We need a six-axis robot arm for spray painting, sold complete on its own pedestal with the gun fitted. Customers are small paint shops with one booth and a part shuttle on either side; today a man in a mask does it by hand. Plan on 1,500 a year. It carries 6 kg at the tool flange, with the load's centre up to 80 mm in front of the flange and 80 mm off its axis, and reaches 1.45 m from the base axis to the wrist centre. Paint gear rides along: allow 15 kg on the turning body and another 15 kg at the elbow. To serve both shuttles it must swing at least 160° either way. The main axes should do at least 130°/s and the wrist axes 280°/s. Holding the path within 3 mm is enough for paint.

The shoulder should pivot 1.05 to 1.35 m above the floor, the foot may cover 900 × 700 mm, and the whole thing must hang from a 500 kg crane. Paint is water-based, so no explosion protection, but overspray gets everywhere: IP54, two shifts a day. If power fails the arm must stay put, remember where it is, and let someone free any axis by hand. The tool flange is ISO 9409-1-40-4-M6 and our gun clamps on a 16 mm rod. It runs from our existing cabinet, which has six 400 V servo drives, 24 V for brakes and an RS-485 line for positions.

As for making it, we have machining, grinding, sheet metal and welding in house. Around us are foundries for iron, steel and light alloys, a forge, gear cutters, hardeners, platers and painters, plastics and rubber moulders, extruders, a spring maker, electronics assemblers and the usual catalogue suppliers.

**Design reasoning**

**What the shoulder has to carry**

1. The worst steady case is the arm straight out with 6 kg at the flange and 15 kg at the elbow. I estimate 565 N·m about the shoulder, to be confirmed by weighing; the elbow load alone is 15 × 9.81 × 0.7 = 103 N·m. This case sizes axis 2, and axis 1 gets the same drive.

2. Reach is 150 mm shoulder offset + 700 mm lower arm + 600 mm upper arm = 1,450 mm. The pedestal is 700 mm high and the shoulder 486.5 mm above it, so the pivot is at 1,187 mm.

**An arm on one side**

3. The lower arm stands on the right of the frame. A fork holding the elbow from both sides would have to straddle the frame, about 340 mm from shoulder face to side cover, and would sweep across the cover over motor 2. The price is an offset: about 54 kg of upper arm and loads hangs 182 mm beside the arm's middle, which is 96 N·m of side moment.

4. So the lower arm is a closed, cored box in ductile iron with 6 mm walls. Aluminium is about 2.4 times less stiff. Equal stiffness would take walls of some 14 mm and save only about a tenth of the weight. From the elbow on, weight acts at about 0.7 m or more, so elbow housing, nose and wrist fork are aluminium A356. Forearm tube and tilt body are ductile iron all the same: the one ends in a slim spindle inside its bearings, the other holds highly loaded M5 screws in 7 mm of thread.

5. Motors 5 and 6 sit in the elbow housing and drive the wrist through two concentric shafts. At the wrist their 2 × 1.3 kg would add 2.6 × 9.81 × 0.55 = 14 N·m at the shoulder, nearly all the margin there.

**Hollow joints from spur gears**

6. Axes 1 to 3 need a hole through the joint for the harness. I use three spur stages ending in a hollow output gear, bored 60 mm on axes 1 and 2 and 42 mm on axis 3. Bought hollow precision reducers would also work, with less play, but with 3 mm allowed on the path I try without them. Two spur stages lose: 156:1 would need 12.5:1 each, and a 212-tooth wheel of module 2.5 is 530 mm across.

7. All shafts run on fixed centres; only shims are set. The last mesh has 0.1 mm of backlash on a 120 mm radius. With the earlier stages that makes 3.6 arc minutes, or 1.5 mm at full reach.

8. Axes 1 and 2 share all gears and shafts, so 1,500 robots need 3,000 sets. Gears are hobbed from 16MnCr5 and case-hardened, with bores and journals ground.

**Torque, axis by axis** (rated / peak)

- Axis 1: 580 / 1,300 N·m, no weight to lift. If the foot bolts slip, the two guide sleeves, 410 mm apart, take 1,300 / 0.41 = 3.2 kN each.
- Axis 2: needs 565. The 1.3 kW motor gives 4.14 × 156 × 0.9 = 580, peak 1,300. Twelve M10 screws on an 88 mm circle hold 12 × 25 kN × 0.15 × 0.044 = 1,980 N·m by friction. At peak the output gear's teeth push with 1,300 / 0.12 = 10.8 kN, shared by the hub's two taper roller bearings. The last layshaft's bearings see up to 9 kN against a static 27 kN.
- Axis 3: needs about 100 (9.5 kg at 0.45 m, 2.5 kg at 0.6 m, 6 kg at 0.745 m). A 600 W motor gives 1.91 × 100 × 0.9 = 172, rated at 170, peak 280. A crossed roller bearing with both rings clamped carries the upper arm, so a warm aluminium housing cannot slacken it.
- Axis 4: needs 6 × 9.81 × 0.166 = 9.8; has 34 / 90 through 60:1.
- Axis 5: needs the same 9.8 plus its own small tilt body; has 18 / 36. Belt 24:40, spur pair 54:26 and a bought 60:1 hypoid set make 48:1. Four M5 screws hold the hub with 48 N·m.
- Axis 6: needs 6 × 9.81 × 0.08 = 4.7; has 8 / 16 through the same kind of train and a pair of mitre gears.

With one axis moving at a time, the fastest motor, on axis 2, turns at 160 / 6 × 156 = 4,160 rpm.

**Ends of travel**

9. The brief asks 160° of axis 1, but I want the full half turn either way, so that no direction round the pedestal is dead. A fixed block would leave a gap. A lug pushes a loose steel lever aside, and the lever stops against its pocket just past ±180°. Axes 2 and 3 meet rubber dampers, and so does axis 5 when the gun bracket is off. Axes 4 and 6 have no stop and no cable crosses them inside.

**Wires inside, paint hoses outside**

10. One harness runs through the three hollow joints. Its clips, closed at mid travel, leave 350 mm to twist at axis 1 and 230 mm at axes 2 and 3. The worst is axis 3: 155° / 0.23 m = 674° per metre. Flared PA6 tubes line the bores.

11. Gun hoses run outside, in conduit as far as the elbow, where a colour change or a blocked line can be dealt with without opening a joint.

12. Each motor has a spring-applied brake and a resolver. A board in the base counts turns on a battery when power is off. Six buttons under a rubber mat on the frame each release one brake, with 24 V from the cabinet or, in an outage, from a battery unit beside it.

**How the pieces are made**

- Base, swing gear case, gear pan, frame, shoulder cover: sand-cast iron, milled. The frame and base need cores.
- Lower arm, forearm tube, tilt body: ductile iron, sand-cast and machined.
- Elbow housing and its two covers: gravity die-cast, the housing round a sand core; 1,500 a year keeps a permanent mould in use. Castings carry 3 mm of stock on most machined faces and draft from the parting.
- Nose and fork: sand-cast. The nose is wider inside than at its mouth, which a solid steel core could not leave.
- Pedestal: laser-cut and bent S235, welded, its top faced afterwards.
- Sheet brackets, plates, washers and shims: laser-cut. Gaskets: die-cut. Dampers: moulded. Hubs, sleeves, spacers, wrist covers, tool flange and gun rod: turned.
- Bought: motors, bearings, seals, hypoid sets, belts, pulleys, valves, regulators, gun, battery unit.

**Order of assembly**

1. Press wheels and bearings onto their shafts, and the motor pinions into the motors' shafts, at the bench.
2. Fit motor 1 to the swing gear case, lay in its gears and close the pan.
3. Set the frame on its dowels; build gearbox 2 and fit motor 2.
4. Bolt the base to the output gear from below, then the lower arm to the shoulder.
5. Build the elbow housing, nose, forearm and wrist; fit the belts and tension them by sliding the motor brackets; bolt the upper arm on.
6. Draw in the harness, close its clips, fill with oil, fit the covers.
7. Set the robot on two guide sleeves on the pedestal, bolt it down, add the paint equipment.

Motor 2 and the plugs of motors 1 and 2 are reached through the side cover. Changing motor 1 means lifting the frame off with a crane, though both gearboxes stay shut.

**Check against the brief**

Two changes called for below are still to be made: a stronger shoulder stop, and a wrist stop that acts before the gun bracket strikes. The model that follows does not yet have them. The robot is not released until they are done.

- 6 kg at 1.45 m with 15 kg at the elbow: to be tested. Axis 2 has 580 N·m against 565 for holding still, only 3% in hand on estimated weights, and motor heat over a real painting cycle comes on top. The rms torque of that cycle must be worked out before release; above 580 N·m, motor 2 has to grow.
- 15 kg on the turning body: to be tested.
- Swing 160°: met by the joint and its stop, 180° either way; the outside hoses over that travel are to be tested.
- Speeds: to be tested. Each axis on its own is rated at 150 to 170°/s or 320 to 460°/s, but even 130°/s takes motors 1 and 2 to 3,380 rpm, past the 3,000 at which 4.14 N·m makes their 1.3 kW. When axes 5 and 6 turn together, motor 6 may have to supply the sum, (280 + 280) / 6 × 48 = 4,480 rpm at the brief's speeds; that is to be tested. First the motors' torque curves must be checked at all these speeds; one that falls short is replaced.
- Path within 3 mm: to be tested. Axis 1 play alone takes 1.5 mm, and the other axes and bending add to it. I still have to add them up; if they pass 3 mm, axis 1 needs a gearbox with less play.
- Pivot height: met, 1,187 mm within 1,050 to 1,350. Foot: met, 790 × 620 mm within 900 × 700.
- 500 kg crane: not shown until the first robot is weighed. The pieces add up to about 410 kg. With all 30 kg of paint gear on board that is 440 kg, which leaves 60 kg for oil, cables and slings.
- IP54: to be tested. Joints have lip seals or, on the left of axis 5, a sealed bearing; covers have gaskets or sealant.
- Two shifts: to be tested. The harness is a wearing part, most of all at axis 3, and the outside hoses bend tightly at the far ends of travel, where their loops must be lengthened if they fall below the hoses' least radius. Gear and bearing life is yet to be calculated.
- Power failure: brakes hold the arm and a battery keeps the turn count; to be tested. In a full outage the cabinet has no 24 V for the release buttons, and no axis could be freed by hand. So each robot comes with a 24 V battery unit of 1.2 Ah, with charger and fuse, in an IP54 box of its own beside the cabinet, where it takes no room inside. It sits in the lead that feeds only these buttons. A brake draws up to 0.5 A, so even at half its capacity the battery holds one open for 0.6 / 0.5 = 1.2 hours; to be tested. The battery needs renewing. Freeing axis 2 or 3 lets the arm fall, so it must be slung or propped first, and the manual must say so.
- Tool flange: met, with four M6 on a 40 mm circle, a 25 mm centring bore and a 6 mm pin hole. Gun rod: met, 16 mm.
- Existing cabinet: six motors, 24 V brakes and the RS-485 line are wired to two sockets on the base; to be tested.

Other weak spots: the shoulder dampers carry the arm's weight but not a full-speed overrun, so the controller must brake first, and block and dampers are replaced after a crash. Should the controller fail, the arm could strike someone, so the whole stop, from the lower arm's lugs to the dowels and the cover under the block, must be made strong enough to halt it loaded and at full speed by itself. The energy has to be worked out first, and thicker dampers may cost axis 2 some travel. The lever of axis 1 is meant to bend in a crash; the same sum, done for axis 1, must show that it still halts the arm, or it must be made stronger. With axis 6 at zero the gun bracket meets the wrist at about +103° on axis 5, short of the damper at 118°, and with axis 6 half a turn round it does so on the other side. So the controller keeps axis 5 within 95° either way; in an overrun the bracket still strikes first. That stays open: the damper must act before 103°, or the bracket be reshaped to clear the wrist. The frame has heavy sections that no riser can feed, so the mould needs chills there, and the first castings must be cut open at those places.

design.py (build123d, millimetres) builds the pieces and their assembly, and ends with product, the parts list, where each made piece names the folder of its shop programs. Its other words: bodies: what moves as one, the first standing still; joins: how the copies of a body hold; joints: a tree, each at 0 in the pose drawn; stops: copies that meet at the end of a range; couples: gears, screws, belts and cables; followers: pushed along until they touch; order: each copy with the way it comes from, and how far; show: about six seconds of the product at work; stands: false if it is held, hung or bolted down; mounted: what a wall, door or bench holds; pushed: stays until it is moved on; yearly: how many are made in a year; spec: the ratings, loads, sizes and flows of such a product; drives: what moves each axis; tools: tool points with their payload; harnesses: wires and cables with their ends, holds and runs, cut to length. Part 1 of 5:

FILE: design.py
"""Six-axis industrial robot, 6 kg at 1.45 m, on a pedestal and dressed with a spray gun.

Each link has its own frame: x forward, y to the robot's left, z up.
An outline is a list of circles (u, v, radius) that a line runs round anticlockwise; a negative radius is a hollow.
A turned profile is a list of corners (diameter, z), up the outside and down the bore.
"""
import math
from bisect import bisect
from collections import defaultdict, namedtuple
from functools import cache
from itertools import accumulate

from build123d import *


# ---------------------------------------------------------------- axes
SHOULDER_X, SHOULDER_Z = 150, 486.5
LOWER_ARM, UPPER_ARM, WRIST = 700, 600, 65
POSE = (71, 38, -8, 0, 50, 0)
RANGES = ((-180, 180), (-90, 120), (-245, 65), (-200, 200), (-95, 95), (-400, 400))  # the stops let axis 2 go on to 150, an option of the controller; on axis 5 the gun bracket would meet the wrist at 103
SPEEDS = (150, 160, 170, 320, 400, 460)

# ---------------------------------------------------------------- shop sizes
STOCK = 3  # machining stock on castings
DRAFT, CORE_PRINT = 1.5, 25
LEAD_IN = 0.5
EDGE_BREAK = 0.3  # on the open edges of milled faces and of the pedestal's plates; where no tool reaches, in the screw notches, a scraper does it; it is not drawn
LIP_CONE = (2, 3)  # it leads a shaft into a lip seal: how much thinner it starts, and its length
SHRINK_FIT, HEAVY_SHRINK_FIT = 0.03, 0.05  # wheels on their seats; the heavy fit is for the third shafts of axes 1 and 2
SHANK_FITS = {12: 0.034, 8: 0.028}  # by diameter: the pinions' s6 shanks in the H7 bores of the motors' shafts
BEARING_FIT, HUB_FIT = 0.008, 0.025  # k5 journals, and m6 on the output gears
SEAT_FITS = {25: 0.01, 60: 0.02, 85: 0.03, 105: 0.05, 180: 0.03}  # up to that size: M7 and N7 bearing seats; R7 at the elbow, where the aluminium must still grip when 35 K warmer
SPUR_FIT = 0.016  # the wrist's spur gears are bored under size
DOWEL_FIT, CUP_FIT = 0.008, 0.02  # m6 dowels, and the drawn cup of the needle bush
DOWEL_PLAY, DOWEL_TRAVEL = 0.02, 0.5  # in the piece that is set on the dowels; and either way along a slot
SHIM = 0.5  # nominal; each is picked at assembly
FLAT, FLAT_LENGTH = 0.5, 6  # under set screws
PLAY = {2.5: 0.1, 1.5: 0.06, 1: 0.05, 0.8: 0.05, 2: 0.03}  # backlash by module: spur gears on fixed centres, and last the mitre gears, which are set by shims
SLEEVE_FIT = 0.03
BACKING = 1  # the shim ring behind each outer ring of a layshaft
MARK_WIDTH, MARK_DEPTH = 4, 1.5  # two notches face each other across each joint at its zero
GASKET, GASKET_SQUEEZE, FOAM_SQUEEZE = 1, 0.2, 0.5
O_RING, O_RING_GLAND = 2, 1.5
PITCH = {3: 0.5, 4: 0.7, 5: 0.8, 6: 1, 8: 1.25, 10: 1.5, 12: 1.75, 16: 2}
CLEARANCE = {3: 3.4, 4: 4.5, 5: 5.5, 6: 6.6, 8: 9, 10: 11, 16: 18}
CAP_HEAD = {3: (5.5, 2.5), 4: (7, 3), 5: (8.5, 4), 6: (10, 5), 8: (13, 6), 10: (16, 8), 16: (24, 14)}  # ISO 4762: head, socket
BUTTON_HEAD = {4: (7.6, 2.2, 2.5), 5: (9.5, 2.75, 3), 6: (10.5, 3.3, 4), 8: (14, 4.4, 5), 10: (17.5, 5.5, 6)}  # ISO 7380: head, height, socket
SUNK_HEAD = {6: (13.44, 3.72, 4)}  # ISO 10642: head, height, socket
KEY_DEPTH = {2: 1.2, 4: 2.5, 5: 3, 8: 4}  # DIN 6885: depth in the shaft
KEY_HEIGHT = {2: 2, 4: 4, 5: 5, 8: 7}
FORE, AFT, LEFT, RIGHT, UP, DOWN = (Vector(v) for v in ((1, 0, 0), (-1, 0, 0), (0, 1, 0), (0, -1, 0), (0, 0, 1), (0, 0, -1)))


def plan(z):
    return Plane.XY.offset(z)


def side(y):
    """The side view (x, z) at y; it faces right."""
    return Plane((0, y, 0), FORE, RIGHT)


def across(x):
    """The end view (y, z) at x; it faces forward."""
    return Plane((x, 0, 0), LEFT, FORE)


def polar(radius, angle, centre=(0, 0)):
    return centre[0] + radius * math.cos(math.radians(angle)), centre[1] + radius * math.sin(math.radians(angle))


def ring(diameter, count, first=0, centre=(0, 0)):
    return [polar(diameter / 2, first + 360 * k / count, centre) for k in range(count)]


def corners(u0, u1, v0, v1):
    return [(u1, v1), (u0, v1), (u0, v0), (u1, v0)]


def oblong(u0, u1, v0, v1, radius):
    return [(u, v, radius) for u, v in corners(u0 + radius, u1 - radius, v0 + radius, v1 - radius)]


def grown(outline, by):
    return [(u, v, r + by) for u, v, r in outline]


def on(plane, spots, height=0):
    return [plane.from_local_coords((u, v, height)) for u, v in spots]


# A machined hole starts at each of its points and goes against "way"; "over" is what the tool clears above that point.
Bore = namedtuple("Bore", "name kind points way d depth over")
# A machined face: all that stands up to "over" above the plane goes, inside the outline if there is one; "width" is that of a rim.
Facing = namedtuple("Facing", "name plane way outline over width", defaults=(None, STOCK, None))
CENTRE = [(0, 0)]


def drilled(name, points, way, d, depth, over=0):
    return Bore(name, "drill", points, way, d, depth, over)


def tapped(name, points, way, d, depth, through=False):
    return Bore(name, "tap through" if through else "tap", points, way, d, depth, 0)


def seat(name, points, way, d, depth):
    """A fine bore with a lead-in."""
    return Bore(name, "seat", points, way, d, depth, 0)


def recess(name, points, way, d, depth=0, over=0):
    """A counterbore; without depth, a spot face."""
    return Bore(name, "recess", points, way, d, depth, over)


def dished(name, points, way, d, bevel):
    """A recess whose mouth, of that diameter, is bevelled at 45 degrees."""
    return [recess(name, points, way, d - 2 * bevel, bevel + 1), Bore(name, "bevel", points, way, d, bevel, 0)]


def dowel_holes(points, way, size):
    """The first dowel places a piece, in a round hole. The second only keeps it from turning, in a slot that points at the first."""
    (first, second), d, depth = points, size[0] + DOWEL_PLAY, size[1] / 2 + 1
    slot = [(end * DOWEL_TRAVEL, 0, d / 2) for end in (1, -1)]
    return [seat("dowel", [first], way, d, depth), Facing("dowel slot", Plane(second - way * depth, first - second, way), way, slot, depth)]


def mark(at, way, along, length):
    """A notch in the face that looks that way, from a point on it."""
    return Facing("mark", Plane(Vector(at) - way * MARK_DEPTH, along, way), way, [(u, 0, MARK_WIDTH / 2) for u in (0, length)], MARK_DEPTH)


def sector(radii, first, last, corner):
    """The outline between two radii and two angles, with flat sides and round corners."""
    inner, outer = radii[0] + corner, radii[1] - corner
    return [(*polar(r, angle + inward * math.degrees(corner / r)), corner) for r, angle, inward in ((inner, first, 1), (outer, first, 1), (outer, last, -1), (inner, last, -1))]


# ---------------------------------------------------------------- bought units
BEARINGS = {  # bore, outside, width
    "32922": (110, 150, 25), "32004": (20, 42, 15), "30201": (12, 32, 10.75),
    "RB7013": (70, 100, 13),
    "71911": (55, 80, 13), "71809": (45, 58, 7), "71805": (25, 37, 7), "71902": (15, 28, 7), "71900": (10, 22, 6), "7202": (15, 35, 11), "7200": (10, 30, 9),
    "6814": (70, 90, 10), "6807": (35, 47, 7), "6805": (25, 37, 7), "6903": (17, 30, 7), "6902": (15, 28, 7), "698": (8, 19, 6)}
CAGE_ROOM = {"32922": (140, 4), "32004": (36, 3), "30201": (27, 2), "RB7013": (90, 2)}  # behind the outer ring of a roller bearing: the abutment's bore, and how deep it is free
SEALS = {110: (130, 8), 70: (85, 8), 65: (85, 8), 28: (35, 5), 25: (35, 7), 17: (28, 7), 15: (24, 7), 8: (14, 4)}  # shaft: outside, width; all hold oil, and have a garter spring
GREASE_SEAL = (28, 35, 4)  # behind the tool flange
NEEDLE_BUSH = (8, 12, 8)
Motor = namedtuple("Motor", "watts square length spigot bolt_circle screw flange shaft reach grams")
MOTOR_LARGE = Motor(1300, 100, 167, 80, 115, 8, 10, 19, 46, 6200)
MOTOR_MEDIUM = Motor(600, 80, 115, 70, 90, 6, 8, 14, 22, 3000)
MOTOR_ROLL = Motor(200, 60, 102, 50, 70, 5, 6, 14, 20, 1300)
MOTOR_BELT = Motor(200, 60, 102, 50, 70, 4, 6, 11, 30, 1300)
MOTOR_SCREW_LENGTH = 20
MOTOR_AMPS, BRAKE_AMPS = (4, 4, 1.9, 0.8, 0.8, 0.8), (0.5, 0.5, 0.4, 0.25, 0.25, 0.25)
RESOLVER_CAP, SOCKET_BLOCK, SOCKET_HEIGHT, SPIGOT = 24, 18, 12, 3
ROLL_SPIGOT, ROLL_GROOVE = 8, (3.2, 6)  # motor 4 carries its O-ring in a groove round its spigot
LOCK_NUT, LOCK_NUT_PITCH = (10, 18, 4), 0.75  # KM 0
CLINCH_NUT = (6.4, 8.7, 2)  # M5: shank, body, height


def seat_d(bearing):
    outside = BEARINGS[bearing][1]
    return outside - next(fit for size, fit in SEAT_FITS.items() if outside < size)


def bearing_seat(bearing, points, way, extra=0):
    return seat(f"bearing {bearing}", points, way, seat_d(bearing), BEARINGS[bearing][2] + extra)


def relieved_seat(bearing, points, way, shim=0, proud=0):
    """A bearing's seat, and behind that of a roller bearing the room for its cage."""
    cuts = [bearing_seat(bearing, points, way, shim - proud)]
    if bearing in CAGE_ROOM:
        bore, depth = CAGE_ROOM[bearing]
        cuts.append(recess(f"cage room {bearing}", points, way, bore, BEARINGS[bearing][2] - proud + depth))
    return cuts


# ---------------------------------------------------------------- spur gearboxes
# Along a gearbox z runs from the motor wall to the cover. Stages are listed from the motor on.
# All shafts run on fixed centres: each casting's seats and dowel holes are bored in one set-up. The cover's shim rings are picked to preload the bearings.
# Of the last mesh's 0.1 of backlash, 0.1 of runout takes 0.037, gears 15 K warmer than their case 0.018, and the centres' tolerance 0.015.
# The play is 3.6 minutes on axes 1 and 2, 4.3 on axis 3 and 7.1 on axis 4; the arm's weight holds axes 2 and 3 on one flank.
Gear = namedtuple("Gear", "module teeth z0 z1")
Layshaft = namedtuple("Layshaft", "wheel pinion bearing shoulder seat collar key shim fit", defaults=(SHRINK_FIT,))
Gearbox = namedtuple("Gearbox", "pinion shank second third output room")
LARGE = Gearbox(Gear(1, 17, 2, 16), (12, 24),
                Layshaft(Gear(1, 93, 3, 15), Gear(1.5, 17, 18, 38), "7202", 18.5, 19, 21.5, (5, 10), 25),
                Layshaft(Gear(1.5, 86, 19, 37), Gear(2.5, 17, 41, 73), "32004", 25, 28, 34, (8, 16), CAGE_ROOM["32004"][0], HEAVY_SHRINK_FIT), Gear(2.5, 96, 42, 72), 76)
SMALL = Gearbox(Gear(0.8, 17, 1, 11), (8, 16),
                Layshaft(Gear(0.8, 85, 2, 10), Gear(1, 18, 12, 25), "71900", 12.5, 13, 15.4, (4, 7), 16),
                Layshaft(Gear(1, 68, 13, 24), Gear(1.5, 17, 26, 44), "30201", 15.4, 16, 20, (5, 10), CAGE_ROOM["30201"][0]), Gear(1.5, 90, 27, 43), 46)
ROLL = SMALL._replace(output=Gear(1.5, 54, 27, 43))
# The hollow hub of an output gear, its bearings in case and cover and the heights of their shoulders, its bolts, and the heights of its cover.
Hub = namedtuple("Hub", "d bore z0 z1 bearings faces shoulder screw count bolt_circle washer split dome seal boss wall")
HUB_LARGE = Hub(110, 60, -42, 123, ("32922", "32922"), (0, 73), 4, 10, 12, 88, 4, 66, 108, 110, 117, 7)
HUB_SMALL = Hub(70, 42, -20, 72, ("RB7013", "6814"), (7, 46), 3, 6, 10, 56, 3, 37, 61, 66, 67, 5)
# The elbow rides on a crossed roller bearing with both rings clamped, so warmth in the housing does not slacken it. The ball bearing in the cover only steadies the gear.
# Both are bought with extra play, classes C1 and C4, which their tight seats take up.
# 290 N m of tilt and 2 kN of tooth force are 9 kN of its static 27.7.
NIP = 0.2  # the gap that each clamp leaves open
CLAMP_D, CLAMP_SHEET, CLAMP_SCREWS = 124, 4, ring(112, 6, 9)
HUB_RING_PILOT, HUB_RING_LIP, HUB_RING_HEADS, HUB_RING_SCREWS = 2, 4, 5.5, ring(HUB_SMALL.bolt_circle, 6)
HUB_RING_FACE = HUB_SMALL.faces[0] - BEARINGS["RB7013"][2]
ELBOW_GEAR_HUB = HUB_SMALL._replace(z0=HUB_RING_FACE + HUB_RING_PILOT + NIP)  # the hub ring makes up the rest
HUB_PILOT = 3
GUIDE_WALL, GUIDE_PLAY, GUIDE_PROUD, GUIDE_FLARE = 2, 0.1, 3, (1.3, 4)  # the tube that lines a hub for the harness


def shaft_centres(box, angles):
    """Third shaft, second shaft and motor, each at its centre distance from the one before."""
    pairs = ((box.output, box.third.pinion), (box.third.wheel, box.second.pinion), (box.second.wheel, box.pinion))
    centres = [(0, 0)]
    for (wheel, pinion), angle in zip(pairs, angles):
        centres.append(polar(wheel.module * (wheel.teeth + pinion.teeth) / 2, angle, centres[-1]))
    return centres[1:]


Train = namedtuple("Train", "plane box motor angles third second input pad")


def train(plane, box, motor, angles):
    return Train(plane, box, motor, angles, *shaft_centres(box, angles), box.pinion.z0 - motor.reach)


TURNING_FACE, SHOULDER_FACE, ELBOW_FACE, NOSE_FACE = 124.5, -140, -112, 141
TRAIN_1 = train(Plane((0, 0, TURNING_FACE - HUB_PILOT + HUB_LARGE.z1), FORE, DOWN), LARGE, MOTOR_LARGE, (167, -92, 55))
TRAIN_2 = train(Plane((SHOULDER_X, SHOULDER_FACE - HUB_PILOT + HUB_LARGE.z1, SHOULDER_Z), FORE, RIGHT), LARGE, MOTOR_LARGE, (-98, 3, 150))
TRAIN_3 = train(side(ELBOW_FACE - HUB_PILOT + HUB_SMALL.z1), SMALL, MOTOR_MEDIUM, (219, 145, 89))
TRAIN_4 = train(across(NOSE_FACE), ROLL, MOTOR_ROLL, (-90, 20, 70))

# Gear covers: outline, oil room, edge radius, screws (size, length, grip, pocket), their places, dowels, oil plugs, the way of the zero mark.
Lid = namedtuple("Lid", "train hub outline room edge screw bolts dowel dowels plugs mark")
PAN = Lid(TRAIN_1, HUB_LARGE, [(0, 0, 155), (-175, 42, 90), (-150, -45, 80)], [(0, 0, 129), (-165, 38, 72), (-148, -45, 54)], 22, (8, 30, 16, 18),
          [*(polar(142, a) for a in (-95, -50, 0, 50, 95)), (-110, 131), (-215, 105), (-243, 5), (-195, -95), (-110, -120)],
          (8, 20), [polar(142, 25), (-250, 55)], [(-200, 45)], RIGHT)
SHOULDER_LID = Lid(TRAIN_2, HUB_LARGE, [(0, 0, 168), (-36, -136, 90), (84, -140, 86)], [(0, 0, 129), (-26, -140, 70), (80, -138, 58)], 30, (8, 30, 16, 24),
                   [*(polar(148, a) for a in (0, 45, 90, 135, 175, 212)), (-112, -155), (60, -214), (152, -172), (156, -80)],
                   (8, 20), [polar(148, 22), polar(140, 194)], [(100, -120), (22, -180)], FORE)
ELBOW_LID = Lid(TRAIN_3, HUB_SMALL, [(0, 0, 86), (*TRAIN_3.input, 26), (*TRAIN_3.second, 50), (*TRAIN_3.third, 50)],
                [(0, 0, 72), (*TRAIN_3.input, 12), (*TRAIN_3.second, 38), (*TRAIN_3.third, 38)], 12, (5, 25, 15, 10.5),
                [*(polar(79, a) for a in (-70, -25, 25, 75, 120)), (-100, 36), polar(44, 185, TRAIN_3.second), polar(44, 250, TRAIN_3.third)],
                (5, 12), [polar(79, 50), polar(44, 228, TRAIN_3.second)], [(-72, 8)], AFT)

# ---------------------------------------------------------------- pedestal
PEDESTAL_HEIGHT = 700
PEDESTAL_X, PEDESTAL_HALF = (-390, 280), 250
PEDESTAL_TOP, PEDESTAL_FOOT, PEDESTAL_WALL, PEDESTAL_BEND, PEDESTAL_LEDGE, PEDESTAL_BRIM = 24, 12, 4, 12, 10, 60
PEDESTAL_OUTLINE, PEDESTAL_STOCK = oblong(*PEDESTAL_X, -PEDESTAL_HALF, PEDESTAL_HALF, 20), 1  # the top is faced after welding
PEDESTAL_WINDOW = grown(oblong(*PEDESTAL_X, -PEDESTAL_HALF, PEDESTAL_HALF, 70), -40)  # in the foot
ANCHORS = corners(PEDESTAL_X[0] - 28, PEDESTAL_X[1] + 28, -PEDESTAL_HALF - 28, PEDESTAL_HALF + 28)

# ---------------------------------------------------------------- base
BASE_BACK, BASE_TOP, HOOD_TOP, BASE_WALL, FOOT_HEIGHT, BOLT_FACE = -382, 116, 132, 7, 22, 20
BASE_BOLTS = [(230, 0), (-190, 205), (-190, -205)]
GUIDE_SLEEVE, GUIDE_SLEEVES = (17, 25, 12), BASE_BOLTS[1:]  # bore, outside, length; they locate the base round its rear bolts
BASE_ROOF, BASE_COLLAR, BASE_RIB, RIB_FOOT, RIB_ANGLES = 10, (80, 88), 8, 52, range(-135, 136, 45)  # ribs lead from a collar under the hub to the walls
# A lug under the gear pan swings a lever aside until that lies against its pocket, so axis 1 stops just past half a turn either way
SWING_LUG, SWING_LUG_HEIGHT = [(108, 0, 13), (120, 0, 13)], 14
SWING_PIVOT, SWING_PIN, SWING_LEVER, SWING_SHEET, SWING_ARC, SWING_FLOOR = (-180, 0), (12, 25, 20, 4), [(0, 0, 15), (68, 0, 9)], 15, 24, BASE_TOP + 2
SWING_PAD, SWING_PAD_TOP = oblong(-208, -143, -46, 46, 12), 131
EXTRA_STOPS = [polar(114, angle) for angle in RIB_ANGLES]  # M12, for bolt-on stops that shorten the swing
BASE_FOOT = [(230, 0, 36), (15, 0, 172), (-185, 207, 35), (-345, 212, 30), (-345, -212, 30), (-185, -207, 35), (15, 0, 172)]
BASE_BODY = [(15, 0, 165), (-170, 240, -68), (-305, 188, 42), (-346, 130, 32), (-346, -130, 32), (-305, -188, 42), (-170, -240, -68)]
BASE_HOOD = oblong(BASE_BACK - 2, -290, -154, 154, 14)
BASE_SLOPE = 5
PANEL_X = BASE_BACK + 16  # floor of the recess that takes the connector plate
PANEL = oblong(-135, 135, 14, 114, 10)
PANEL_WINDOW = oblong(-116, 116, 27, 101, 12)
PANEL_SCREWS = corners(-126, 126, 26, 102)
PANEL_SHEET = 3
SIDE_PADS = [(-355, 184, 144), (-355, -184, -144)]  # blank pads for optional sockets: x, y, the way they face
# Sockets: place, cut-out, flange, screw square, length outside.
Socket = namedtuple("Socket", "at d flange screws length")
POWER_SOCKET, SIGNAL_SOCKET = Socket((72, 52), 36, 48, 38, 22), Socket((-71, 48), 20, 30, 22, 14)
POWER_PLUG = (46, 62)
EARTH_STUDS = [(22, 36), (-38, 36)]
EARTH_BOSSES = [(-322, 135), (-290, 150)]  # for the supply, and for the connector plate
HUB_WALL = 20  # under the screws of a large hub
TRAY_Z, TRAY_SHEET = 98, 2
TRAY = oblong(-335, -165, -135, 110, 8)
TRAY_SCREWS = [(-320, 95), (-180, 95), (-250, -125)]
SMB_AT, SMB_SIZE, SMB_HOLES = (-250, -75), (130, 76), corners(-60, 60, -33, 33)
BOARD, BOARD_HOLE, STANDOFF = 1.6, 3.2, 10
BATTERY_AT, BATTERY = (-250, 72), (56, 36, 18)
BASE_CLIP = (-225, 22)

# ---------------------------------------------------------------- swing gear case and frame
DECK = 12  # roof of the swing gear case
CASE_OUTLINE = [(225, 0, 92), *PAN.outline, PAN.outline[0]]
CASE_POCKET = [(232, 0, 74), (185, 58, 25), (185, -58, 25)]
CASE_FILLER = (-220, 38)  # on the deck, behind the frame
# Gearbox 1 is filled cold to the brim of its filler. The oil then covers the upper 7202, four fifths of the 32004 and half of the 32922, and rises as it warms.
# It rises into a dome under motor 1, which has a breather, and a drilled way vents each bearing's pocket into that dome
CASE_PAD, CASE_DOME_TOP = [(0, 0, 84), (-146, 56, 28), (-146, -56, 28)], -34  # the pad carries motor 1 and backs all three bearings
CASE_DOME = [(-68, 70, 6), (-138, 69, 7), (*TRAIN_1.third, -29), (-154, -8, 10), (*TRAIN_1.second, -26), (-112, -68, 8), (-68, -70, 6), (0, 0, -88)]
BREATHER_AT, VENT_D = (-98, 64), 4
VENT_DISH, VENT_BEVEL = 24, 4  # in the floor of the second shaft's pocket: the slanted drill starts square on its bevel
FRAME_FOOT = TRAIN_1.plane.origin.Z + DECK
# In the gear case's plane, all outside the oil room: screws from the open pocket below, screws from above through the frame's ears, and dowels
FRAME_BOLTS, FRAME_EARS, FRAME_DOWELS = [(245, -25), (275, 30)], [(-150, 123), (-60, 133), (-70, -126), (-25, -136)], [(135, 60), (285, -10)]
EAR_HALF, EAR_HEIGHT, FRAME_DOWEL = 15, 18, (10, 24)
EAR_PAD_D = 21  # under each ear, a pad fills out the gear case's rounded edge round the thread
FRAME_PARTING, FRAME_FACE, FRAME_WALL = -70, 195, 8
FRAME_BACK = [(SHOULDER_X, SHOULDER_Z, 140), (-62, 432, 128), (-155, 230, 45), (270, 230, 45)]
FRAME_MOTOR_BAY = [(60, 490, 70), (-62, 425, 124), (-152, 230, 45), (60, 230, 45)]
FRAME_HAUNCH = [(-104, 440, 76), (-152, 230, 45), (5, 230, 40)]
FRAME_RIM_Y, FRAME_BACK_Y, FRAME_BAY_Y, FRAME_HAUNCH_Y = -40, 45, 104, -106
FRAME_BOX = [(-70, 0, 314, 250, 575), (30, 10, 308, 266, 559), (110, 21, 302, 284, 542), (FRAME_FACE + STOCK, 30, 296, 298, 528)]  # y, x0, x1, z0, z1
FRAME_LUG = [(70, 600, 42), (2, 624, 28), (-20, 545, 35)]
LUG_HOLE, LUG_EYE, LUG_THICK = (0, 610), 28, 24
FRAME_COVER = oblong(38, 288, 306, 520, 24)
FRAME_WINDOW = [(256, 488, 14), (70, 488, 14), (70, 338, 14), (160, 379, 60), (256, 338, 14)]
COVER_SCREWS = [*corners(47, 279, 335, 491), *corners(110, 216, 315, 511)]
COVER_SHEET = 4
BUTTON_PAD = Plane((144, 98, 566), FORE, (0, math.sin(math.radians(25)), math.cos(math.radians(25))))
BUTTON_PLATE, BUTTON_WINDOW = oblong(-77, 77, -29, 29, 6), oblong(-62, 62, -22, 22, 9)
BUTTON_SCREWS, BUTTON_SHEET = corners(-70, 70, -20, 20), 5
BUTTONS, BUTTON_HOLE = [(-40 + 16 * k, 9) for k in range(6)], 11
KEY_CAP, KEY_PLUNGER = (8.5, 3), (4, 4.5)  # diameter, height; the keys lie 3 down in their holes, where only a fingertip works them
BRAKE_BOARD, BRAKE_BOARD_HOLES = (116, 38), [(-53, 9), (53, 9), (-53, -9), (53, -9)]
FRAME_POST, FRAME_POST_Y = (68, 385), 52  # carries the harness clip
BAY_SCREW, BAY_BOSS_D, BAY_BOSS_DEPTH = SHOULDER_LID.bolts[4], 22, 26  # a boss in the motor room takes the shoulder cover's rearmost screw
FRAME_BLANKS = [Plane((142, 47, 603), FORE, LEFT), Plane((264, 88, 544), FORE, BUTTON_PAD.z_dir)]  # equipment holes, shut by painted screws
VALVE_BOSSES, VALVE_FACE = [(2, 430), (-92, 450), (-105, 325)], 118
STOP_ANGLE, STOP_RADII, STOP_HALF, DAMPER_ARC, STOP_HEIGHT = 250, (84, 118), 13, 11, 16  # in the shoulder cover's plane

# ---------------------------------------------------------------- lower arm
ARM_PARTING, ARM_WALL = -182, 6
ARM_PLANE = Plane((0, 0, 0), UP, LEFT)
ARM_ROWS = [(z, -half, half, outer, inner, 6, ARM_PARTING) for z, half, outer, inner in (
    (-78, 78, -226, -148), (20, 78, -226, -148), (170, 71, -226, -148), (350, 63, -220, -145), (540, 56, -210, -138), (680, 60, -204, -132), (761, 61, -204, -132))]
CAP_D, CAP_FIT, CAP_THICK, CAP_BOSS, MIDDLE_CAP_D = 112, 0.1, 8, 130, 47
CAP_FACES = (-234, -212)
ARM_BOSSES, ARM_BOSS_Y = corners(-32, 32, 262, 397), -228
ARM_MIDDLE, ARM_FRONT, ARM_CLIP_X = 330, 66, -44  # access hole and harness clip
SHOULDER_STOPS = (-92, 152)  # the controller allows +150 while axis 1 stays within 95 either way
STOP_LUG_RADII, STOP_LUG_ARC, STOP_LUG_Y = (STOP_RADII[0] - 3, STOP_RADII[1] + 3), 20, (ARM_PARTING, -131)  # each lug meets the whole face of its damper
ELBOW_HUB_WALL = 14
# A lug on the elbow's gear cover wears a damper, which a lug on the lower arm presses flat against it at either end of the travel
# Each side of the damper is 16 thick and has 14 cm3 for the 26 J of an overrun at full speed; the blow of 9 kN bends the cover's lug with 55 MPa.
ELBOW_LUG, ELBOW_LUG_HEIGHT, ELBOW_DAMPER = sector((60, 94), -7, 7, 3), 21, sector((58, 102), -18.5, 18.5, 3)
ARM_LUG, ARM_LUG_Y = sector((57, 102), -95, -85, 3), (-138, -107.5)

# ---------------------------------------------------------------- elbow housing
ELBOW_PLANE = Plane((0, 0, 0), FORE, LEFT)
ELBOW_PARTING, ELBOW_RIM, ELBOW_FLOOR, ELBOW_WELL, ELBOW_WALL, ELBOW_COVER_WALL = -10, 45, -34, -70, 6, 4


def elbow_rows(*rows):
    """Each row: x, top, bottom, right, left, fullness on the left and on the right."""
    return [(x, -top, -bottom, right, left, (n_left, n_right), ELBOW_PARTING) for x, top, bottom, right, left, n_left, n_right in rows]


ELBOW_ROWS = elbow_rows((-166, 42, -42, -70, 58, 3.5, 5), (-160, 72, -72, -88, 82, 3.5, 6), (-149, 96, -96, -98, 96, 3.5, 6), (-132, 108, -108, -102, 103, 3.5, 6),
                        (-95, 112, -111, -104, 106, 3.5, 6), (-30, 112, -112, -104, 107, 3.5, 6), (50, 105, -109, -104, 107, 3.5, 6),
                        (100, 95, -104, -92, 106, 3.5, 4.5), (NOSE_FACE + STOCK, 84, -99, -78, 104, 3.5, 3.5))
RIDGE_ROWS = elbow_rows((-163, 30, -30, -20, 84, 6, 6), (-152, 38, -38, -20, 106, 8, 6), (-125, 42, -42, -20, 115, 10, 6), (30, 42, -42, -20, 116, 10, 6),
                        (58, 40, -40, -20, 114, 10, 6), (74, 34, -34, -20, 100, 8, 6))
NOSE_ROWS = elbow_rows((130, 86, -101, -81, 105, 3.5, 3.5), (166, 80, -98, -76, 100, 3.5, 3.5), (192, 70, -88, -68, 76, 3.2, 3.2), (204, 58, -76, -57, 60, 2.6, 2.6))
FRONT_WALL, MOTOR_4_FACE = 124, NOSE_FACE + TRAIN_4.pad
TONGUE_Y, TONGUE_Z, TONGUE_SCREW = 92, (-82, 68), (132.5, -12)  # the front wall stands up under the cover
ELBOW_SCREWS = [(112, 78), (112, -89), (-25, 101), (-25, -101), (-134, 88), (-134, -88), (-155, -18)]
ELBOW_SCREW_Y = 54
NOSE_ROOM = [(0, 0, 46), (*TRAIN_4.third, 38), (*TRAIN_4.second, 38), (*TRAIN_4.input, 14)]
NOSE_DEEP_ROOM = [(0, 0, 45), (*TRAIN_4.third, 22), (*TRAIN_4.second, 17)]
NOSE_SCREWS, NOSE_GRIP = [(0, 68), (58, 52), (86, -38), (-52, -72), (-64, 0), (-50, 52)], 30
NOSE_DOWELS, NOSE_DOWEL = [(30, 62), (-60, -40)], (5, 12)
NOSE_PLUG, NOSE_PLUG_X = (66, -22), 186
NOSE_BULGE, NOSE_BULGE_X, NOSE_SLOPE = oblong(40, 100, -31, 54, 10), 201, Plane((180, 94, 0), z_dir=(1, 1, 0))  # over the pinion of motor 4, with a flat sloping face
SEAM, NOSE_D = 314, (105, 99)
HOLDER_X, HOLDER_Y, HOLDER_TURN = 38, 114, 20  # conduit holder on the cover's ridge
BELT_PITCH, BELT_TEETH, BELT_WIDTH, PULLEY_TEETH = 3, 75, 9, (24, 40)
PULLEY_WIDTH, PULLEY_HUB = 13, 8
PULLEY_RADII = [teeth * BELT_PITCH / (2 * math.pi) for teeth in PULLEY_TEETH]
BELT_RUNS = BELT_PITCH * (BELT_TEETH - sum(PULLEY_TEETH) / 2)
BELT_CENTRES = (BELT_RUNS + math.sqrt(BELT_RUNS ** 2 - 8 * (PULLEY_RADII[1] - PULLEY_RADII[0]) ** 2)) / 4
BELT_MOTOR_X, BELT_MOTOR_Y = 46, 10
BELT_MOTOR_Z = math.sqrt(BELT_CENTRES ** 2 - BELT_MOTOR_Y ** 2)
BELT_X = {5: 72.5, 6: 57.5}
BRACKET_SHEET, BRACKET_Y, BRACKET_SLOTS = 4, -28, (90, 104)
TIE_SCREWS, TIE_X, TIE_HALF, TIE_SHEET = [(-49, 4), (-47, 15)], -44, 11, 3
TIE_CLIP, TIE_CLIP_Y = 13, 66  # the clip that ends the twist stands on axis 3, as far from the hub as the cover allows

# ---------------------------------------------------------------- forearm and wrist; the wrist's origin is its centre
WRIST_ROOT = -130
FOREARM_END = UPPER_ARM + WRIST_ROOT
SPINDLE_END, FRONT_BEARING_X, FOREARM_TRACK = NOSE_FACE + ROLL.room, 290, 65
SPINDLE_BORE, SPINDLE_SCREWS = 26, ring(35.5, 6)
FOREARM_SKIN = [(98, SEAM + 1), (92, 428), (95, 438), (112, 452), (118, 460), (118, FOREARM_END)]
WRIST_BOLTS, WRIST_GRIP = [polar(49, a) for a in (70, 110, 250, 290)], 14
PLATE_D, PLATE_DEPTH, PLATE_BOSS = 82, 8, (38, 12)  # bearing plate, which also centres the wrist, and the boss round its seal
OUTER_SHAFT, INNER_SHAFT = (17, 11), 8
SLIDE_FIT, NEEDLE_FIT, SHAFT_RELIEF = 0.02, 0.008, (16.5, 450)  # only the seats of the shafts' gears and front bearing are press size
# The outer shaft's tail, with its flat, is thinner than the lip of the one seal that goes over it
SHAFT_TAIL, TAIL_BEARING_X = BEARINGS["6902"][0], FRONT_WALL
FORK_ROWS = [(x, -wide, wide, -high, high, n, 0) for x, wide, high, n in (
    (WRIST_ROOT - STOCK, 59, 59, 2), (-114, 59, 59, 2.1), (-95, 59, 55, 2.5), (-70, 57, 47, 3.2), (-45, 55, 42, 4), (-5, 53, 40, 4))]
DISC_D, CHEEK_IN, CHEEK_OUT, CHEEK_FLOOR, CHEEK_BORE, THROAT = 92, 25.5, 56, 38, 80, -60
ROOT_FLOOR, PINION_SHOULDER, PINION_TIP, PINION_TAIL = -97, -66, -24, 8
FORK_RIB, FORK_PAD, FORK_PAD_Y, FORK_HOLES = oblong(-127, -48, -61, 61, 6), oblong(-84, -64, -66, 66, 5), 63, [(-74, 17), (-74, -17)]
CENTRE_GEAR, SIDE_GEAR = Gear(1, 54, 0, 8), Gear(1, 26, 0, 8)
SPUR_X = {5: -125, 6: -113}
HYPOID_RATIO, HYPOID_OFFSET = 60, 15
HYPOID_Y = math.sqrt(((CENTRE_GEAR.teeth + SIDE_GEAR.teeth) / 2) ** 2 - HYPOID_OFFSET ** 2)
PINION_AT = {5: (-HYPOID_Y, -HYPOID_OFFSET), 6: (HYPOID_Y, HYPOID_OFFSET)}
PINION_ANGLES = {axis: math.degrees(math.atan2(z, y)) for axis, (y, z) in PINION_AT.items()}
THRUST_PLATE, THRUST_SHEET = [(*at, 15) for at in PINION_AT.values()], 4
THRUST_SCREWS = [polar(24, angle + way * 20) for angle in PINION_ANGLES.values() for way in (1, -1)]
RING_GEAR, RING_SCREWS, HUB_FACE = (52, 74, 44, 54), ring(63, 6), 58  # bore, outside, from, to
TILT_HALF, TILT_D, TILT_NOSE_D, TILT_NOSE = 24, 84, 49.5, 44
TILT_SCREWS, TRUNNION_SCREWS, NOSE_RING_SCREWS = ring(16, 4, 45), ring(43, 4, 0), ring(43.5, 4, 45)
TILT_DOWELS, TILT_DOWEL, TILT_SCREW_SEAT = ring(17, 2, 90), (5, 12), 55
# A damper lines the fork's throat, and without the gun bracket the tilt body's nose meets it at this angle either way
WRIST_STOP, WRIST_DAMPER_HALF, WRIST_DAMPER_GAP = 118, 18, 2
WRIST_DAMPER_END = [(30, 0), (50, 0), (45, 24)]  # its corners: along the nose as that meets it, and off the nose's side
KEEPER_SCREWS, KEEPER_SHEET = ring(46, 3, 30), 2
SPINDLE_SPREAD = 11  # between the middles of the tool flange's bearings
WRIST_COVER_FIT = 0.09
MITRE, MITRE_FRONT, MITRE_BACK = Gear(2, 15, 0, 0), 9, 18  # a shim ring behind each gear sets the mesh
WRIST_KEY, FLANGE_KEY, SPUR_KEY, FLANGE_STUB, END_WASHER = (5, 12), (5, 10), (2, 6), 18, (6.4, 22, 1.5)
WRIST_PLUGS, WRIST_POCKET = [(-88, 0)], oblong(-115, -74, -28, 28, 4.5)  # one pocket takes each pair of bolts and an oil plug
FLANGE_D, FLANGE_THICK, FLANGE_BORE, FLANGE_RECESS = 50, 11, 25, 7  # ISO 9409-1-40-4-M6
FLANGE_WASHER, FLANGE_FREE = (22, 3), 6.2  # the spindle's washer and screw are sunk, and leave the standard's 6 mm of the centring bore free
FLANGE_FLOOR = WRIST - FLANGE_FREE - FLANGE_WASHER[1]
FLANGE_SCREWS, FLANGE_PIN = ring(40, 4, 45), (0, 20)

# ---------------------------------------------------------------- paint equipment
GUN_SHEET, GUN_BEND, GUN_LEGS, GUN_STRAP = 5, 70, (68, 66), 32
GUN_PIN, GUN_PIN_HOLE = (-GUN_LEGS[0] - FLANGE_PIN[1], 0), 5.98  # the dowel is pressed into the bracket, and pushes into the flange's H7 hole
ROD_D, ROD_LENGTH, GUN_ON_ROD, GUN_DROP = 16, 90, 22, 28
CONDUIT_D, SUPPLY_CONDUIT_D = 48, 74
DRESS_SHEET = 8
VALVE_PLATE = [(4, 490, 8), (-94, 490, 8), (-128, 360, -24), (-186, 318, 10), (-186, 292, 10), (-120, 292, 10), (4, 350, 8)]
VALVE_AT, VALVE_SIZE = (-42, 420), (64, 150, 56)
SUPPLY_HOLDER_AT = (-170, 306)
CONDUIT_PLATE, CONDUIT_HOLDER_AT = oblong(240, 328, 322, 504, 14), (278, 452)
HOLDER_SPAN, HOLDER_FLANGE, HOLDER_FOOT, CONDUIT_HOLDER_TURN = 30, 4.5, 10, 125
HOLDER_SCREWS = ring(HOLDER_SPAN, 2)
REGULATORS = [(110, 395), (155, 380), (200, 365)]


# ================================================================ sketches and features
def tangents(outline):
    """For each circle of an outline: where the line meets it, the middle of its arc, and where the line leaves it."""
    normals = []
    for (u0, v0, r0), (u1, v1, r1) in zip(outline, outline[1:] + outline[:1]):
        normals.append(math.degrees(math.atan2(v1 - v0, u1 - u0) - math.acos((r0 - r1) / math.hypot(u1 - u0, v1 - v0))))
    arcs = []
    for (u, v, r), meets, leaves in zip(outline, normals[-1:] + normals, normals):
        sweep = (leaves - meets) % 360 if r > 0 else -((meets - leaves) % 360)
        arcs.append([polar(r, meets + sweep * share, (u, v)) for share in (0, 0.5, 1)])
    return arcs


def contour(outline, plane=Plane.XY):
    """The face inside an outline."""
    arcs, edges = tangents(outline), []
    for arc, following in zip(arcs, arcs[1:] + arcs[:1]):
        edges += [Edge.make_three_point_arc(*arc), Edge.make_line(arc[2], following[0])]
    return plane * Face(Wire(edges))


def drafted(plane, outline, height, edge=0, draft=DRAFT):
    """A cast pad or pocket: it narrows from the plane to its height, either way, and its far edge is rounded."""
    if height < 0:
        plane, outline = Plane(plane.origin, plane.x_dir, -plane.z_dir), [(u, -v, r) for u, v, r in outline[::-1]]
    with BuildPart() as pad:
        if len(outline) == 1:
            u, v, r = outline[0]
            with Locations((u, v, abs(height) / 2)):
                Cone(r, r - abs(height) * math.tan(math.radians(draft)), abs(height))
        else:
            extrude(contour(outline), abs(height), taper=draft)
        if edge:
            fillet(pad.faces().sort_by(Axis.Z)[-1].edges(), edge)
    return plane * pad.part


def blended(body, boss, radius, parting=None):
    """Two cast bodies as one, with a fillet where they meet, except on the parting."""
    with BuildPart() as casting:
        add(body)
        add(boss)
        seams = new_edges(body, boss, combined=casting.part)
        fillet([seam for seam in seams if not parting or abs(parting.to_local_coords(seam.center()).Z) > 0.5], radius)
    return casting.part


def broken(profile, size=LEAD_IN):
    """A turned profile with its square outside corners chamfered."""
    result = []
    for before, (d, z), after in zip(profile[-1:] + profile, profile, profile[1:] + profile[:1]):
        a, b = Vector((before[0] - d) / 2, before[1] - z), Vector((after[0] - d) / 2, after[1] - z)
        if d and abs(a.dot(b)) < 1e-6 and a.cross(b).Z < 0 and min(a.length, b.length) > 2.2 * size:
            result += [(d + 2 * size * way.X, z + size * way.Y) for way in (a.normalized(), b.normalized())]
        else:
            result.append((d, z))
    return result


def turned(profile, plane=Plane.XY, chamfer_size=LEAD_IN, mode=Mode.ADD):
    """Revolves a profile about the plane's normal."""
    points = broken(profile, chamfer_size) if chamfer_size else profile
    sketch = plane * Face(Wire.make_polygon([(d / 2, 0, z) for d, z in points]))
    revolve(sketch, Axis(plane.origin, plane.z_dir), mode=mode)


def stepped(z0, *steps, bore=0):
    """The profile of a shaft that starts at z0; each step is (diameter, where it ends)."""
    profile = [(bore, z0)]
    for d, z in steps:
        profile += [(d, profile[-1][1]), (d, z)]
    return profile + [(bore, profile[-1][1])]


def bore_profile(bore):
    d, depth, top = bore.d, bore.depth, bore.over
    if bore.kind == "tap":
        core, bottom = d - PITCH[d], depth + 2 * PITCH[d]
        return [(0, -bottom - 0.18 * core), (core, -bottom), (core, -depth), (d, -depth), (d, top), (0, top)]
    if bore.kind == "seat":
        return [(0, -depth), (d, -depth), (d, -0.3), (d + 0.6, 0), (0, 0)]
    if bore.kind == "bevel":
        return [(0, -depth), (d - 2 * depth, -depth), (d, 0), (0, 0)]
    if bore.kind == "back chamfer":
        return [(0, -depth), (d + 4 * LEAD_IN, -depth), (d - 2 * LEAD_IN, 3 * LEAD_IN - depth), (0, 3 * LEAD_IN - depth)]
    return stepped(-depth, (d, top))


def machine(features):
    """Cuts machined faces, and then the holes."""
    holes = []
    for feature in features:
        if isinstance(feature, Facing):
            outline = feature.outline or oblong(-900, 900, -900, 900, 1)
            extrude(contour(outline, feature.plane), feature.over + 1, dir=feature.way, mode=Mode.SUBTRACT)
        else:
            with BuildPart() as cutter:
                turned(bore_profile(feature), chamfer_size=0)
            holes += [Plane(point, z_dir=feature.way) * cutter.part for point in feature.points]
    if holes:
        add(holes, mode=Mode.SUBTRACT)


def machined(blank, cuts, rooms=()):
    """A blank, less its cored rooms and what is machined."""
    with BuildPart() as part:
        add(blank)
        for room in rooms:
            add(room, mode=Mode.SUBTRACT)
        machine(cuts)
    return part.part


def pierce(spots, d, plane=Plane.XY):
    """Through holes."""
    with Locations(plane):
        with Locations(*spots):
            Cylinder(d / 2, 1000, mode=Mode.SUBTRACT)


def tip_d(gear):
    return gear.module * (gear.teeth + 2)


def flank(gear, teeth, steps=5):
    """The root, and the involute from its foot to the tip, each point as radius and half the tooth's angle there."""
    pitch_r, pressure = gear.module * teeth / 2, math.radians(20)
    base_r, root_r, tip_r = pitch_r * math.cos(pressure), pitch_r - 1.25 * gear.module, pitch_r + gear.module
    foot_r, thickness, points = max(base_r, root_r), (math.pi * gear.module - PLAY[gear.module]) / 2, []
    for r in (root_r, *(foot_r + (k / steps) ** 1.5 * (tip_r - foot_r) for k in range(steps + 1))):
        roll = math.acos(min(base_r / r, 1))
        points.append((r, math.degrees(thickness / (2 * pitch_r) + math.tan(pressure) - pressure - math.tan(roll) + roll)))
    return points


def cut_teeth(gear):
    """Cuts involute teeth into a blank; one tooth points along +x."""
    root, foot, *_, tip = points = flank(gear, gear.teeth)
    step, edges = 360 / gear.teeth, []
    for k in range(gear.teeth):
        rising, falling = ([Vector(polar(r, k * step + way * half)) for r, half in points] for way in (-1, 1))
        edges += [Edge.make_spline(rising[1:]), Edge.make_line(rising[-1], falling[-1]), Edge.make_spline(falling[:0:-1]),
                  Edge.make_line(falling[0], polar(root[0], (k + 1) * step - root[1]))]
        if foot[0] > root[0]:
            edges += [Edge.make_line(*rising[:2]), Edge.make_line(falling[1], falling[0])]
    gaps = Face(Wire.make_circle(tip[0] + 1), [Wire(edges)])
    extrude(plan(gear.z0) * gaps, gear.z1 - gear.z0, dir=UP, mode=Mode.SUBTRACT)


def key_face(key):
    with BuildSketch() as sketch:
        SlotOverall(key[1], key[0], rotation=90)
    return sketch.sketch


def key_plane(key, d, z):
    """The floor of a keyseat on the +x side of a shaft."""
    return Plane((d / 2 - KEY_DEPTH[key[0]], 0, z), LEFT, FORE)

def cut_keyseat(key, d, z):
    extrude(key_plane(key, d, z) * key_face(key), KEY_DEPTH[key[0]] + 0.5, mode=Mode.SUBTRACT)


def set_screw_flat(d, z):
    return Facing("flat", Plane((d / 2 - FLAT, 0, z), LEFT, FORE), FORE, [(way * d / 2, 0, FLAT_LENGTH / 2) for way in (1, -1)], FLAT)


def keyway_top(key, d):
    return d / 2 - KEY_DEPTH[key[0]] + KEY_HEIGHT[key[0]] + 0.2


def cut_keyway(key, d):
    Box(keyway_top(key, d), key[0], 400, align=(Align.MIN, Align.CENTER, Align.CENTER), mode=Mode.SUBTRACT)


def bent(thickness, radius, angle, first, second, half_width):
    """A strip on z = 0 that comes from x = -first, and bends up at x = 0 into a leg of length second."""
    inner, outer = ([polar(r, share * angle - 90, (0, radius + thickness)) for share in (0, 0.5, 1)] for r in (radius, radius + thickness))
    with BuildPart() as strip:
        with BuildSketch(Plane.XZ):
            with BuildLine():
                Polyline(inner[0], (-first, thickness), (-first, 0), outer[0])
                ThreePointArc(*outer)
                Polyline(outer[2], polar(second, angle, outer[2]), polar(second, angle, inner[2]), inner[2])
                ThreePointArc(*inner)
            make_face()
        extrude(amount=half_width, both=True)
    return strip.part


def leg_plane(thickness, radius, angle):
    """The outer face of a bent strip's second leg, from the end of the bend."""
    x, z = polar(radius + thickness, angle - 90, (0, radius + thickness))
    return Plane(Pos(x, 0, z) * Rot(0, -angle, 0))


# ================================================================ sculpted bodies
def section(x, y0, y1, z0, z1, n, mid, slope):
    """The outline across x: y0 to y1 wide at height mid, z0 to z1 high; n is its fullness above and below."""
    y, half, edges = (y0 + y1) / 2, (y1 - y0) / 2, []
    for high, power in zip((z1 - mid, z0 - mid), n):
        lean = min(slope * abs(high), 0.6 * half)
        turns = [k * math.pi / 400 for k in range(401)]
        rise = [abs(math.sin(t)) ** (2 / power) if 0 < k < 400 else 0 for k, t in enumerate(turns)]
        fine = [Vector(x, y + (half - lean * r) * math.copysign(abs(math.cos(t)) ** (2 / power), math.cos(t)), mid + high * r) for t, r in zip(turns, rise)]
        run = [0, *accumulate((b - a).length for a, b in zip(fine, fine[1:]))]
        spots = [(bisect(run, s := run[-1] * k / 12) - 1, s) for k in range(1, 12)]
        points = [fine[0], *(fine[i] + (fine[i + 1] - fine[i]) * ((s - run[i]) / (run[i + 1] - run[i])) for i, s in spots), fine[-1]]
        ways = [Vector(0, -lean, way * high).normalized() * (run[-1] / 12) for way in (1, -1)]
        edges.append(Edge.make_spline(points, ways, parameters=list(range(13)), scale=False))
    return Wire(edges)


def barrel_end(row, depth):
    """Rows that close an end as a barrel about z."""
    x, y0, y1, z0, z1, n, mid = row
    y, rows = (y0 + y1) / 2, []
    for wide in (0.12, 0.2, 0.3, 0.4, 0.5, 0.6, 0.7, 0.8, 0.87, 0.93, 0.97, 0.99, 1):
        high = 1 - (1 - wide) ** 4 * 0.6
        rows.append((x + depth * (1 - math.sqrt(1 - wide ** 2)), y + (y0 - y) * wide, y + (y1 - y) * wide, mid + (z0 - mid) * high, mid + (z1 - mid) * high, n, mid))
    return rows


def even(rows):
    """Rows at even steps, on curves that pass through the given ones and never overshoot them."""
    flat = [(*r[:5], *(r[5] if isinstance(r[5], tuple) else (r[5], r[5])), r[6]) for r in rows]
    steps = [math.hypot(b[0] - a[0], max(abs(v - u) for u, v in zip(a[1:5], b[1:5]))) for a, b in zip(flat, flat[1:])]
    rates = [[(v - u) / h for u, v in zip(a, b)] for a, b, h in zip(flat, flat[1:], steps)]
    slopes = [rates[0], *([2 * p * q / (p + q) if p * q > 0 else 0 for p, q in zip(a, b)] for a, b in zip(rates, rates[1:])), rates[-1]]
    result, count = [], min(max(round(sum(steps) / 15), 12), 48)
    for i in range(count):
        s, k = i * sum(steps) / (count - 1), 0
        while k < len(steps) - 1 and s > steps[k]:
            s, k = s - steps[k], k + 1
        t, h = s / steps[k], steps[k]
        r = [(1 + 2 * t) * (1 - t) ** 2 * a + t * (1 - t) ** 2 * h * p + t * t * (3 - 2 * t) * b + t * t * (t - 1) * h * q
             for a, b, p, q in zip(flat[k], flat[k + 1], slopes[k], slopes[k + 1])]
        result.append((*r[:5], (r[5], r[6]), r[7]))
    return result


def inside(rows, wall):
    """The rows of the room behind a wall."""
    result = []
    for k, row in enumerate(rows):
        a, b = rows[max(k - 1, 0)], rows[min(k + 1, len(rows) - 1)]
        sizes = [row[i] + wall * math.hypot(1, (b[i] - a[i]) / (b[0] - a[0])) * (1 if i % 2 else -1) for i in range(1, 5)]
        result.append((row[0], *sizes, *row[5:]))
    return result


def sculpted(rows, plane=Plane.XY):
    """A smooth solid along the plane's x through rows (x, y0, y1, z0, z1, fullness, parting), drafted from its parting."""
    return Solid.make_loft([plane * section(*row, math.tan(math.radians(2))) for row in even(rows)])


# ================================================================ pedestal: welded steel
def guide_sleeve_seats(z, way, play=0):
    return seat("guide sleeves", on(plan(z), GUIDE_SLEEVES), way, GUIDE_SLEEVE[1] + play, GUIDE_SLEEVE[2] / 2 + bool(play))


PEDESTAL_CUTS = [Facing("top", plan(PEDESTAL_TOP), UP), guide_sleeve_seats(PEDESTAL_TOP, UP)]
GUIDE_SLEEVE_PROFILE = stepped(-GUIDE_SLEEVE[2] / 2, (GUIDE_SLEEVE[1] + SLEEVE_FIT, GUIDE_SLEEVE[2] / 2), bore=GUIDE_SLEEVE[0])


def pedestal_plate():
    with BuildPart() as plate:
        extrude(contour(PEDESTAL_OUTLINE), PEDESTAL_TOP + PEDESTAL_STOCK)
        pierce(BASE_BOLTS, 16)
    return plate.part


def make_pedestal_top():
    return machined(pedestal_plate(), PEDESTAL_CUTS)


def make_guide_sleeve():
    return plain(GUIDE_SLEEVE_PROFILE)


def make_pedestal_foot():
    with BuildPart() as plate:
        extrude(contour(oblong(PEDESTAL_X[0] - PEDESTAL_BRIM, PEDESTAL_X[1] + PEDESTAL_BRIM, -PEDESTAL_HALF - PEDESTAL_BRIM, PEDESTAL_HALF + PEDESTAL_BRIM, 30)), PEDESTAL_FOOT)
        extrude(contour(PEDESTAL_WINDOW), PEDESTAL_FOOT, mode=Mode.SUBTRACT)
        pierce(ANCHORS, CLEARANCE[16])
    return plate.part


SHELL_LENGTH, SHELL_DEPTH = PEDESTAL_X[1] - PEDESTAL_X[0] - 2 * PEDESTAL_LEDGE, PEDESTAL_HALF - PEDESTAL_LEDGE
SHELL_HEIGHT = PEDESTAL_HEIGHT - PEDESTAL_TOP - PEDESTAL_FOOT


def make_pedestal_shell():
    """Half of the column: a channel that lies on its back."""
    with BuildPart() as shell:
        with BuildSketch(Plane.XZ):
            with Locations((0, SHELL_DEPTH)):
                RectangleRounded(SHELL_LENGTH, 2 * SHELL_DEPTH, PEDESTAL_BEND + PEDESTAL_WALL)
                RectangleRounded(SHELL_LENGTH - 2 * PEDESTAL_WALL, 2 * (SHELL_DEPTH - PEDESTAL_WALL), PEDESTAL_BEND, mode=Mode.SUBTRACT)
                Rectangle(SHELL_LENGTH, SHELL_DEPTH, align=(Align.CENTER, Align.MIN), mode=Mode.SUBTRACT)
        extrude(amount=SHELL_HEIGHT / 2, both=True)
    return shell.part


# ================================================================ base
def hub_screws(hub):
    return ring(hub.bolt_circle, hub.count)


BASE_HUB_Z = TURNING_FACE - HUB_PILOT - HUB_WALL
BASE_BOSSES = [*TRAY_SCREWS, *EARTH_BOSSES]
SWING_POCKET = grown([(*SWING_PIVOT, SWING_LEVER[0][2]), *((*polar(SWING_LEVER[1][0], way * SWING_ARC, SWING_PIVOT), SWING_LEVER[1][2]) for way in (-1, 1))], 0.3)
BASE_CUTS = [
    Facing("mounting face", plan(0), DOWN, grown(BASE_FOOT, 12), width=108),
    guide_sleeve_seats(0, DOWN, SLEEVE_FIT + 0.03),
    recess("washer face", on(plan(BASE_HUB_Z), CENTRE), DOWN, 116, over=STOCK + 1),
    recess("tray and earth bosses", on(plan(TRAY_Z), BASE_BOSSES), DOWN, 24, over=STOCK + 1),
    tapped("tray and earth screws", on(plan(TRAY_Z), BASE_BOSSES), DOWN, 5, 11.5),
    recess("turning face", on(plan(TURNING_FACE), CENTRE), UP, 170, over=STOCK + 1),
    seat("hub pilot", on(plan(TURNING_FACE), CENTRE), UP, HUB_LARGE.d + 0.04, HUB_PILOT),
    drilled("hub screws", on(plan(TURNING_FACE - HUB_PILOT), hub_screws(HUB_LARGE)), UP, CLEARANCE[10], HUB_WALL),
    mark((0, 70, TURNING_FACE), UP, LEFT, 15),
    Facing("stop pocket", plan(SWING_FLOOR), UP, SWING_POCKET, SWING_PAD_TOP - SWING_FLOOR),
    seat("stop pin", on(plan(SWING_FLOOR), [SWING_PIVOT]), UP, SWING_PIN[0] + 0.03, SWING_PIN[1] + SWING_PIN[3] - SWING_SHEET),
    recess("extra stop faces", on(plan(BASE_TOP - 2), EXTRA_STOPS), UP, 26, over=3),
    tapped("extra stop screws", on(plan(BASE_TOP - 2), EXTRA_STOPS), UP, 12, 18),
    recess("bolt faces", on(plan(BOLT_FACE), BASE_BOLTS), UP, 36, over=STOCK),
    drilled("foot bolts", on(plan(BOLT_FACE), BASE_BOLTS), UP, CLEARANCE[16], BOLT_FACE),
    Facing("panel seat", across(PANEL_X), AFT, grown(PANEL, 0.5), width=25),
    tapped("panel screws", on(across(PANEL_X), PANEL_SCREWS), AFT, 5, 10)]


def base_outside():
    parting = plan(-STOCK)
    body = blended(drafted(parting, BASE_BODY, BASE_TOP + STOCK, 12, BASE_SLOPE), drafted(parting, BASE_HOOD, HOOD_TOP + STOCK, 8), 6, parting)
    with BuildPart() as casting:
        add(blended(drafted(parting, BASE_FOOT, FOOT_HEIGHT + STOCK, 5, 3), body, 4, parting))
        add(drafted(plan(BASE_TOP - 1), [(0, 0, 88)], TURNING_FACE + STOCK - BASE_TOP + 1, 0, 30))
        add(drafted(plan(BASE_TOP - 1), SWING_PAD, SWING_PAD_TOP - BASE_TOP + 1, 3, 5))
        for x, y, facing in SIDE_PADS:
            add(drafted(Plane(Pos(x, y, FOOT_HEIGHT - 2) * Rot(0, 0, facing)), oblong(-24, 3, -30, 30, 8), 86, 3, 3))
    return casting.part


def base_bay(first, last):
    """The outline of the room between two ribs, from the collar to beyond the walls."""
    corner = 12
    near, far = ([(*polar(r, angle + way * math.degrees(math.asin((corner + BASE_RIB / 2) / r))), corner) for angle, way in ((first, 1), (last, -1))]
                 for r in (BASE_COLLAR[1] + corner + 0.5, 600))
    return [near[0], *far, near[1], (0, 0, -BASE_COLLAR[1])]


def base_room():
    ceiling, mouth = BASE_TOP - BASE_ROOF, plan(RIB_FOOT - 1)
    with BuildPart() as ribbed:
        with Locations(plan(RIB_FOOT)):
            Cylinder(420, BASE_TOP, align=(Align.CENTER, Align.CENTER, Align.MIN))
        for first, last in zip(RIB_ANGLES, [*RIB_ANGLES[1:], RIB_ANGLES[0] + 360]):
            add(drafted(mouth, base_bay(first, last), ceiling - mouth.origin.Z, 6), mode=Mode.SUBTRACT)
        add(drafted(mouth, [(0, 0, BASE_COLLAR[0])], BASE_HUB_Z - STOCK - mouth.origin.Z, 10), mode=Mode.SUBTRACT)
        add([drafted(plan(ceiling + 1), [(*spot, 13)], -21, 4, 3) for spot in EXTRA_STOPS])
        add(drafted(plan(ceiling + 1), [(*SWING_PIVOT, 20)], TRAY_Z + 0.5 - ceiling, 0, 30))
    with BuildPart() as room:
        add(drafted(plan(-STOCK), grown(BASE_BODY, -BASE_WALL), ceiling + 0.5 + STOCK, 6, BASE_SLOPE))
        add(ribbed.part, mode=Mode.SUBTRACT)
        add(drafted(plan(ceiling), oblong(BASE_BACK - 20, PANEL_X + 17, -145, 145, 10), -ceiling - STOCK), mode=Mode.SUBTRACT)
        add([drafted(plan(ceiling), [(*spot, 10)], TRAY_Z - STOCK - ceiling, 0, 5) for spot in BASE_BOSSES], mode=Mode.SUBTRACT)
        add(drafted(plan(BASE_HUB_Z - 10), [(0, 0, HUB_LARGE.bore / 2 + 2)], 60))
        extrude(contour(PANEL_WINDOW, across(PANEL_X + 30)), 60, dir=AFT)
        extrude(contour(grown(PANEL, 1.5), across(PANEL_X - STOCK)), 30, dir=AFT)
    return room.part


def make_base():
    with BuildPart() as base:
        add(base_outside())
        add(base_room(), mode=Mode.SUBTRACT)
        machine(BASE_CUTS)
    return base.part


SWING_STOP_CUTS = [recess("pin's head", [UP * SWING_SHEET], UP, SWING_PIN[2] + 1, SWING_PIN[3] + 0.3), drilled("pivot", [UP * SWING_SHEET], UP, SWING_PIN[0] + 0.2, SWING_SHEET)]


def make_swing_stop():
    """Mild steel: it bends in a crash, which spares the castings, and is then changed."""
    with BuildPart() as lever:
        extrude(contour(SWING_LEVER), SWING_SHEET)
        machine(SWING_STOP_CUTS)
    return lever.part


def socket_screws(socket):
    return ring(socket.screws * math.sqrt(2), 4, 45, socket.at)
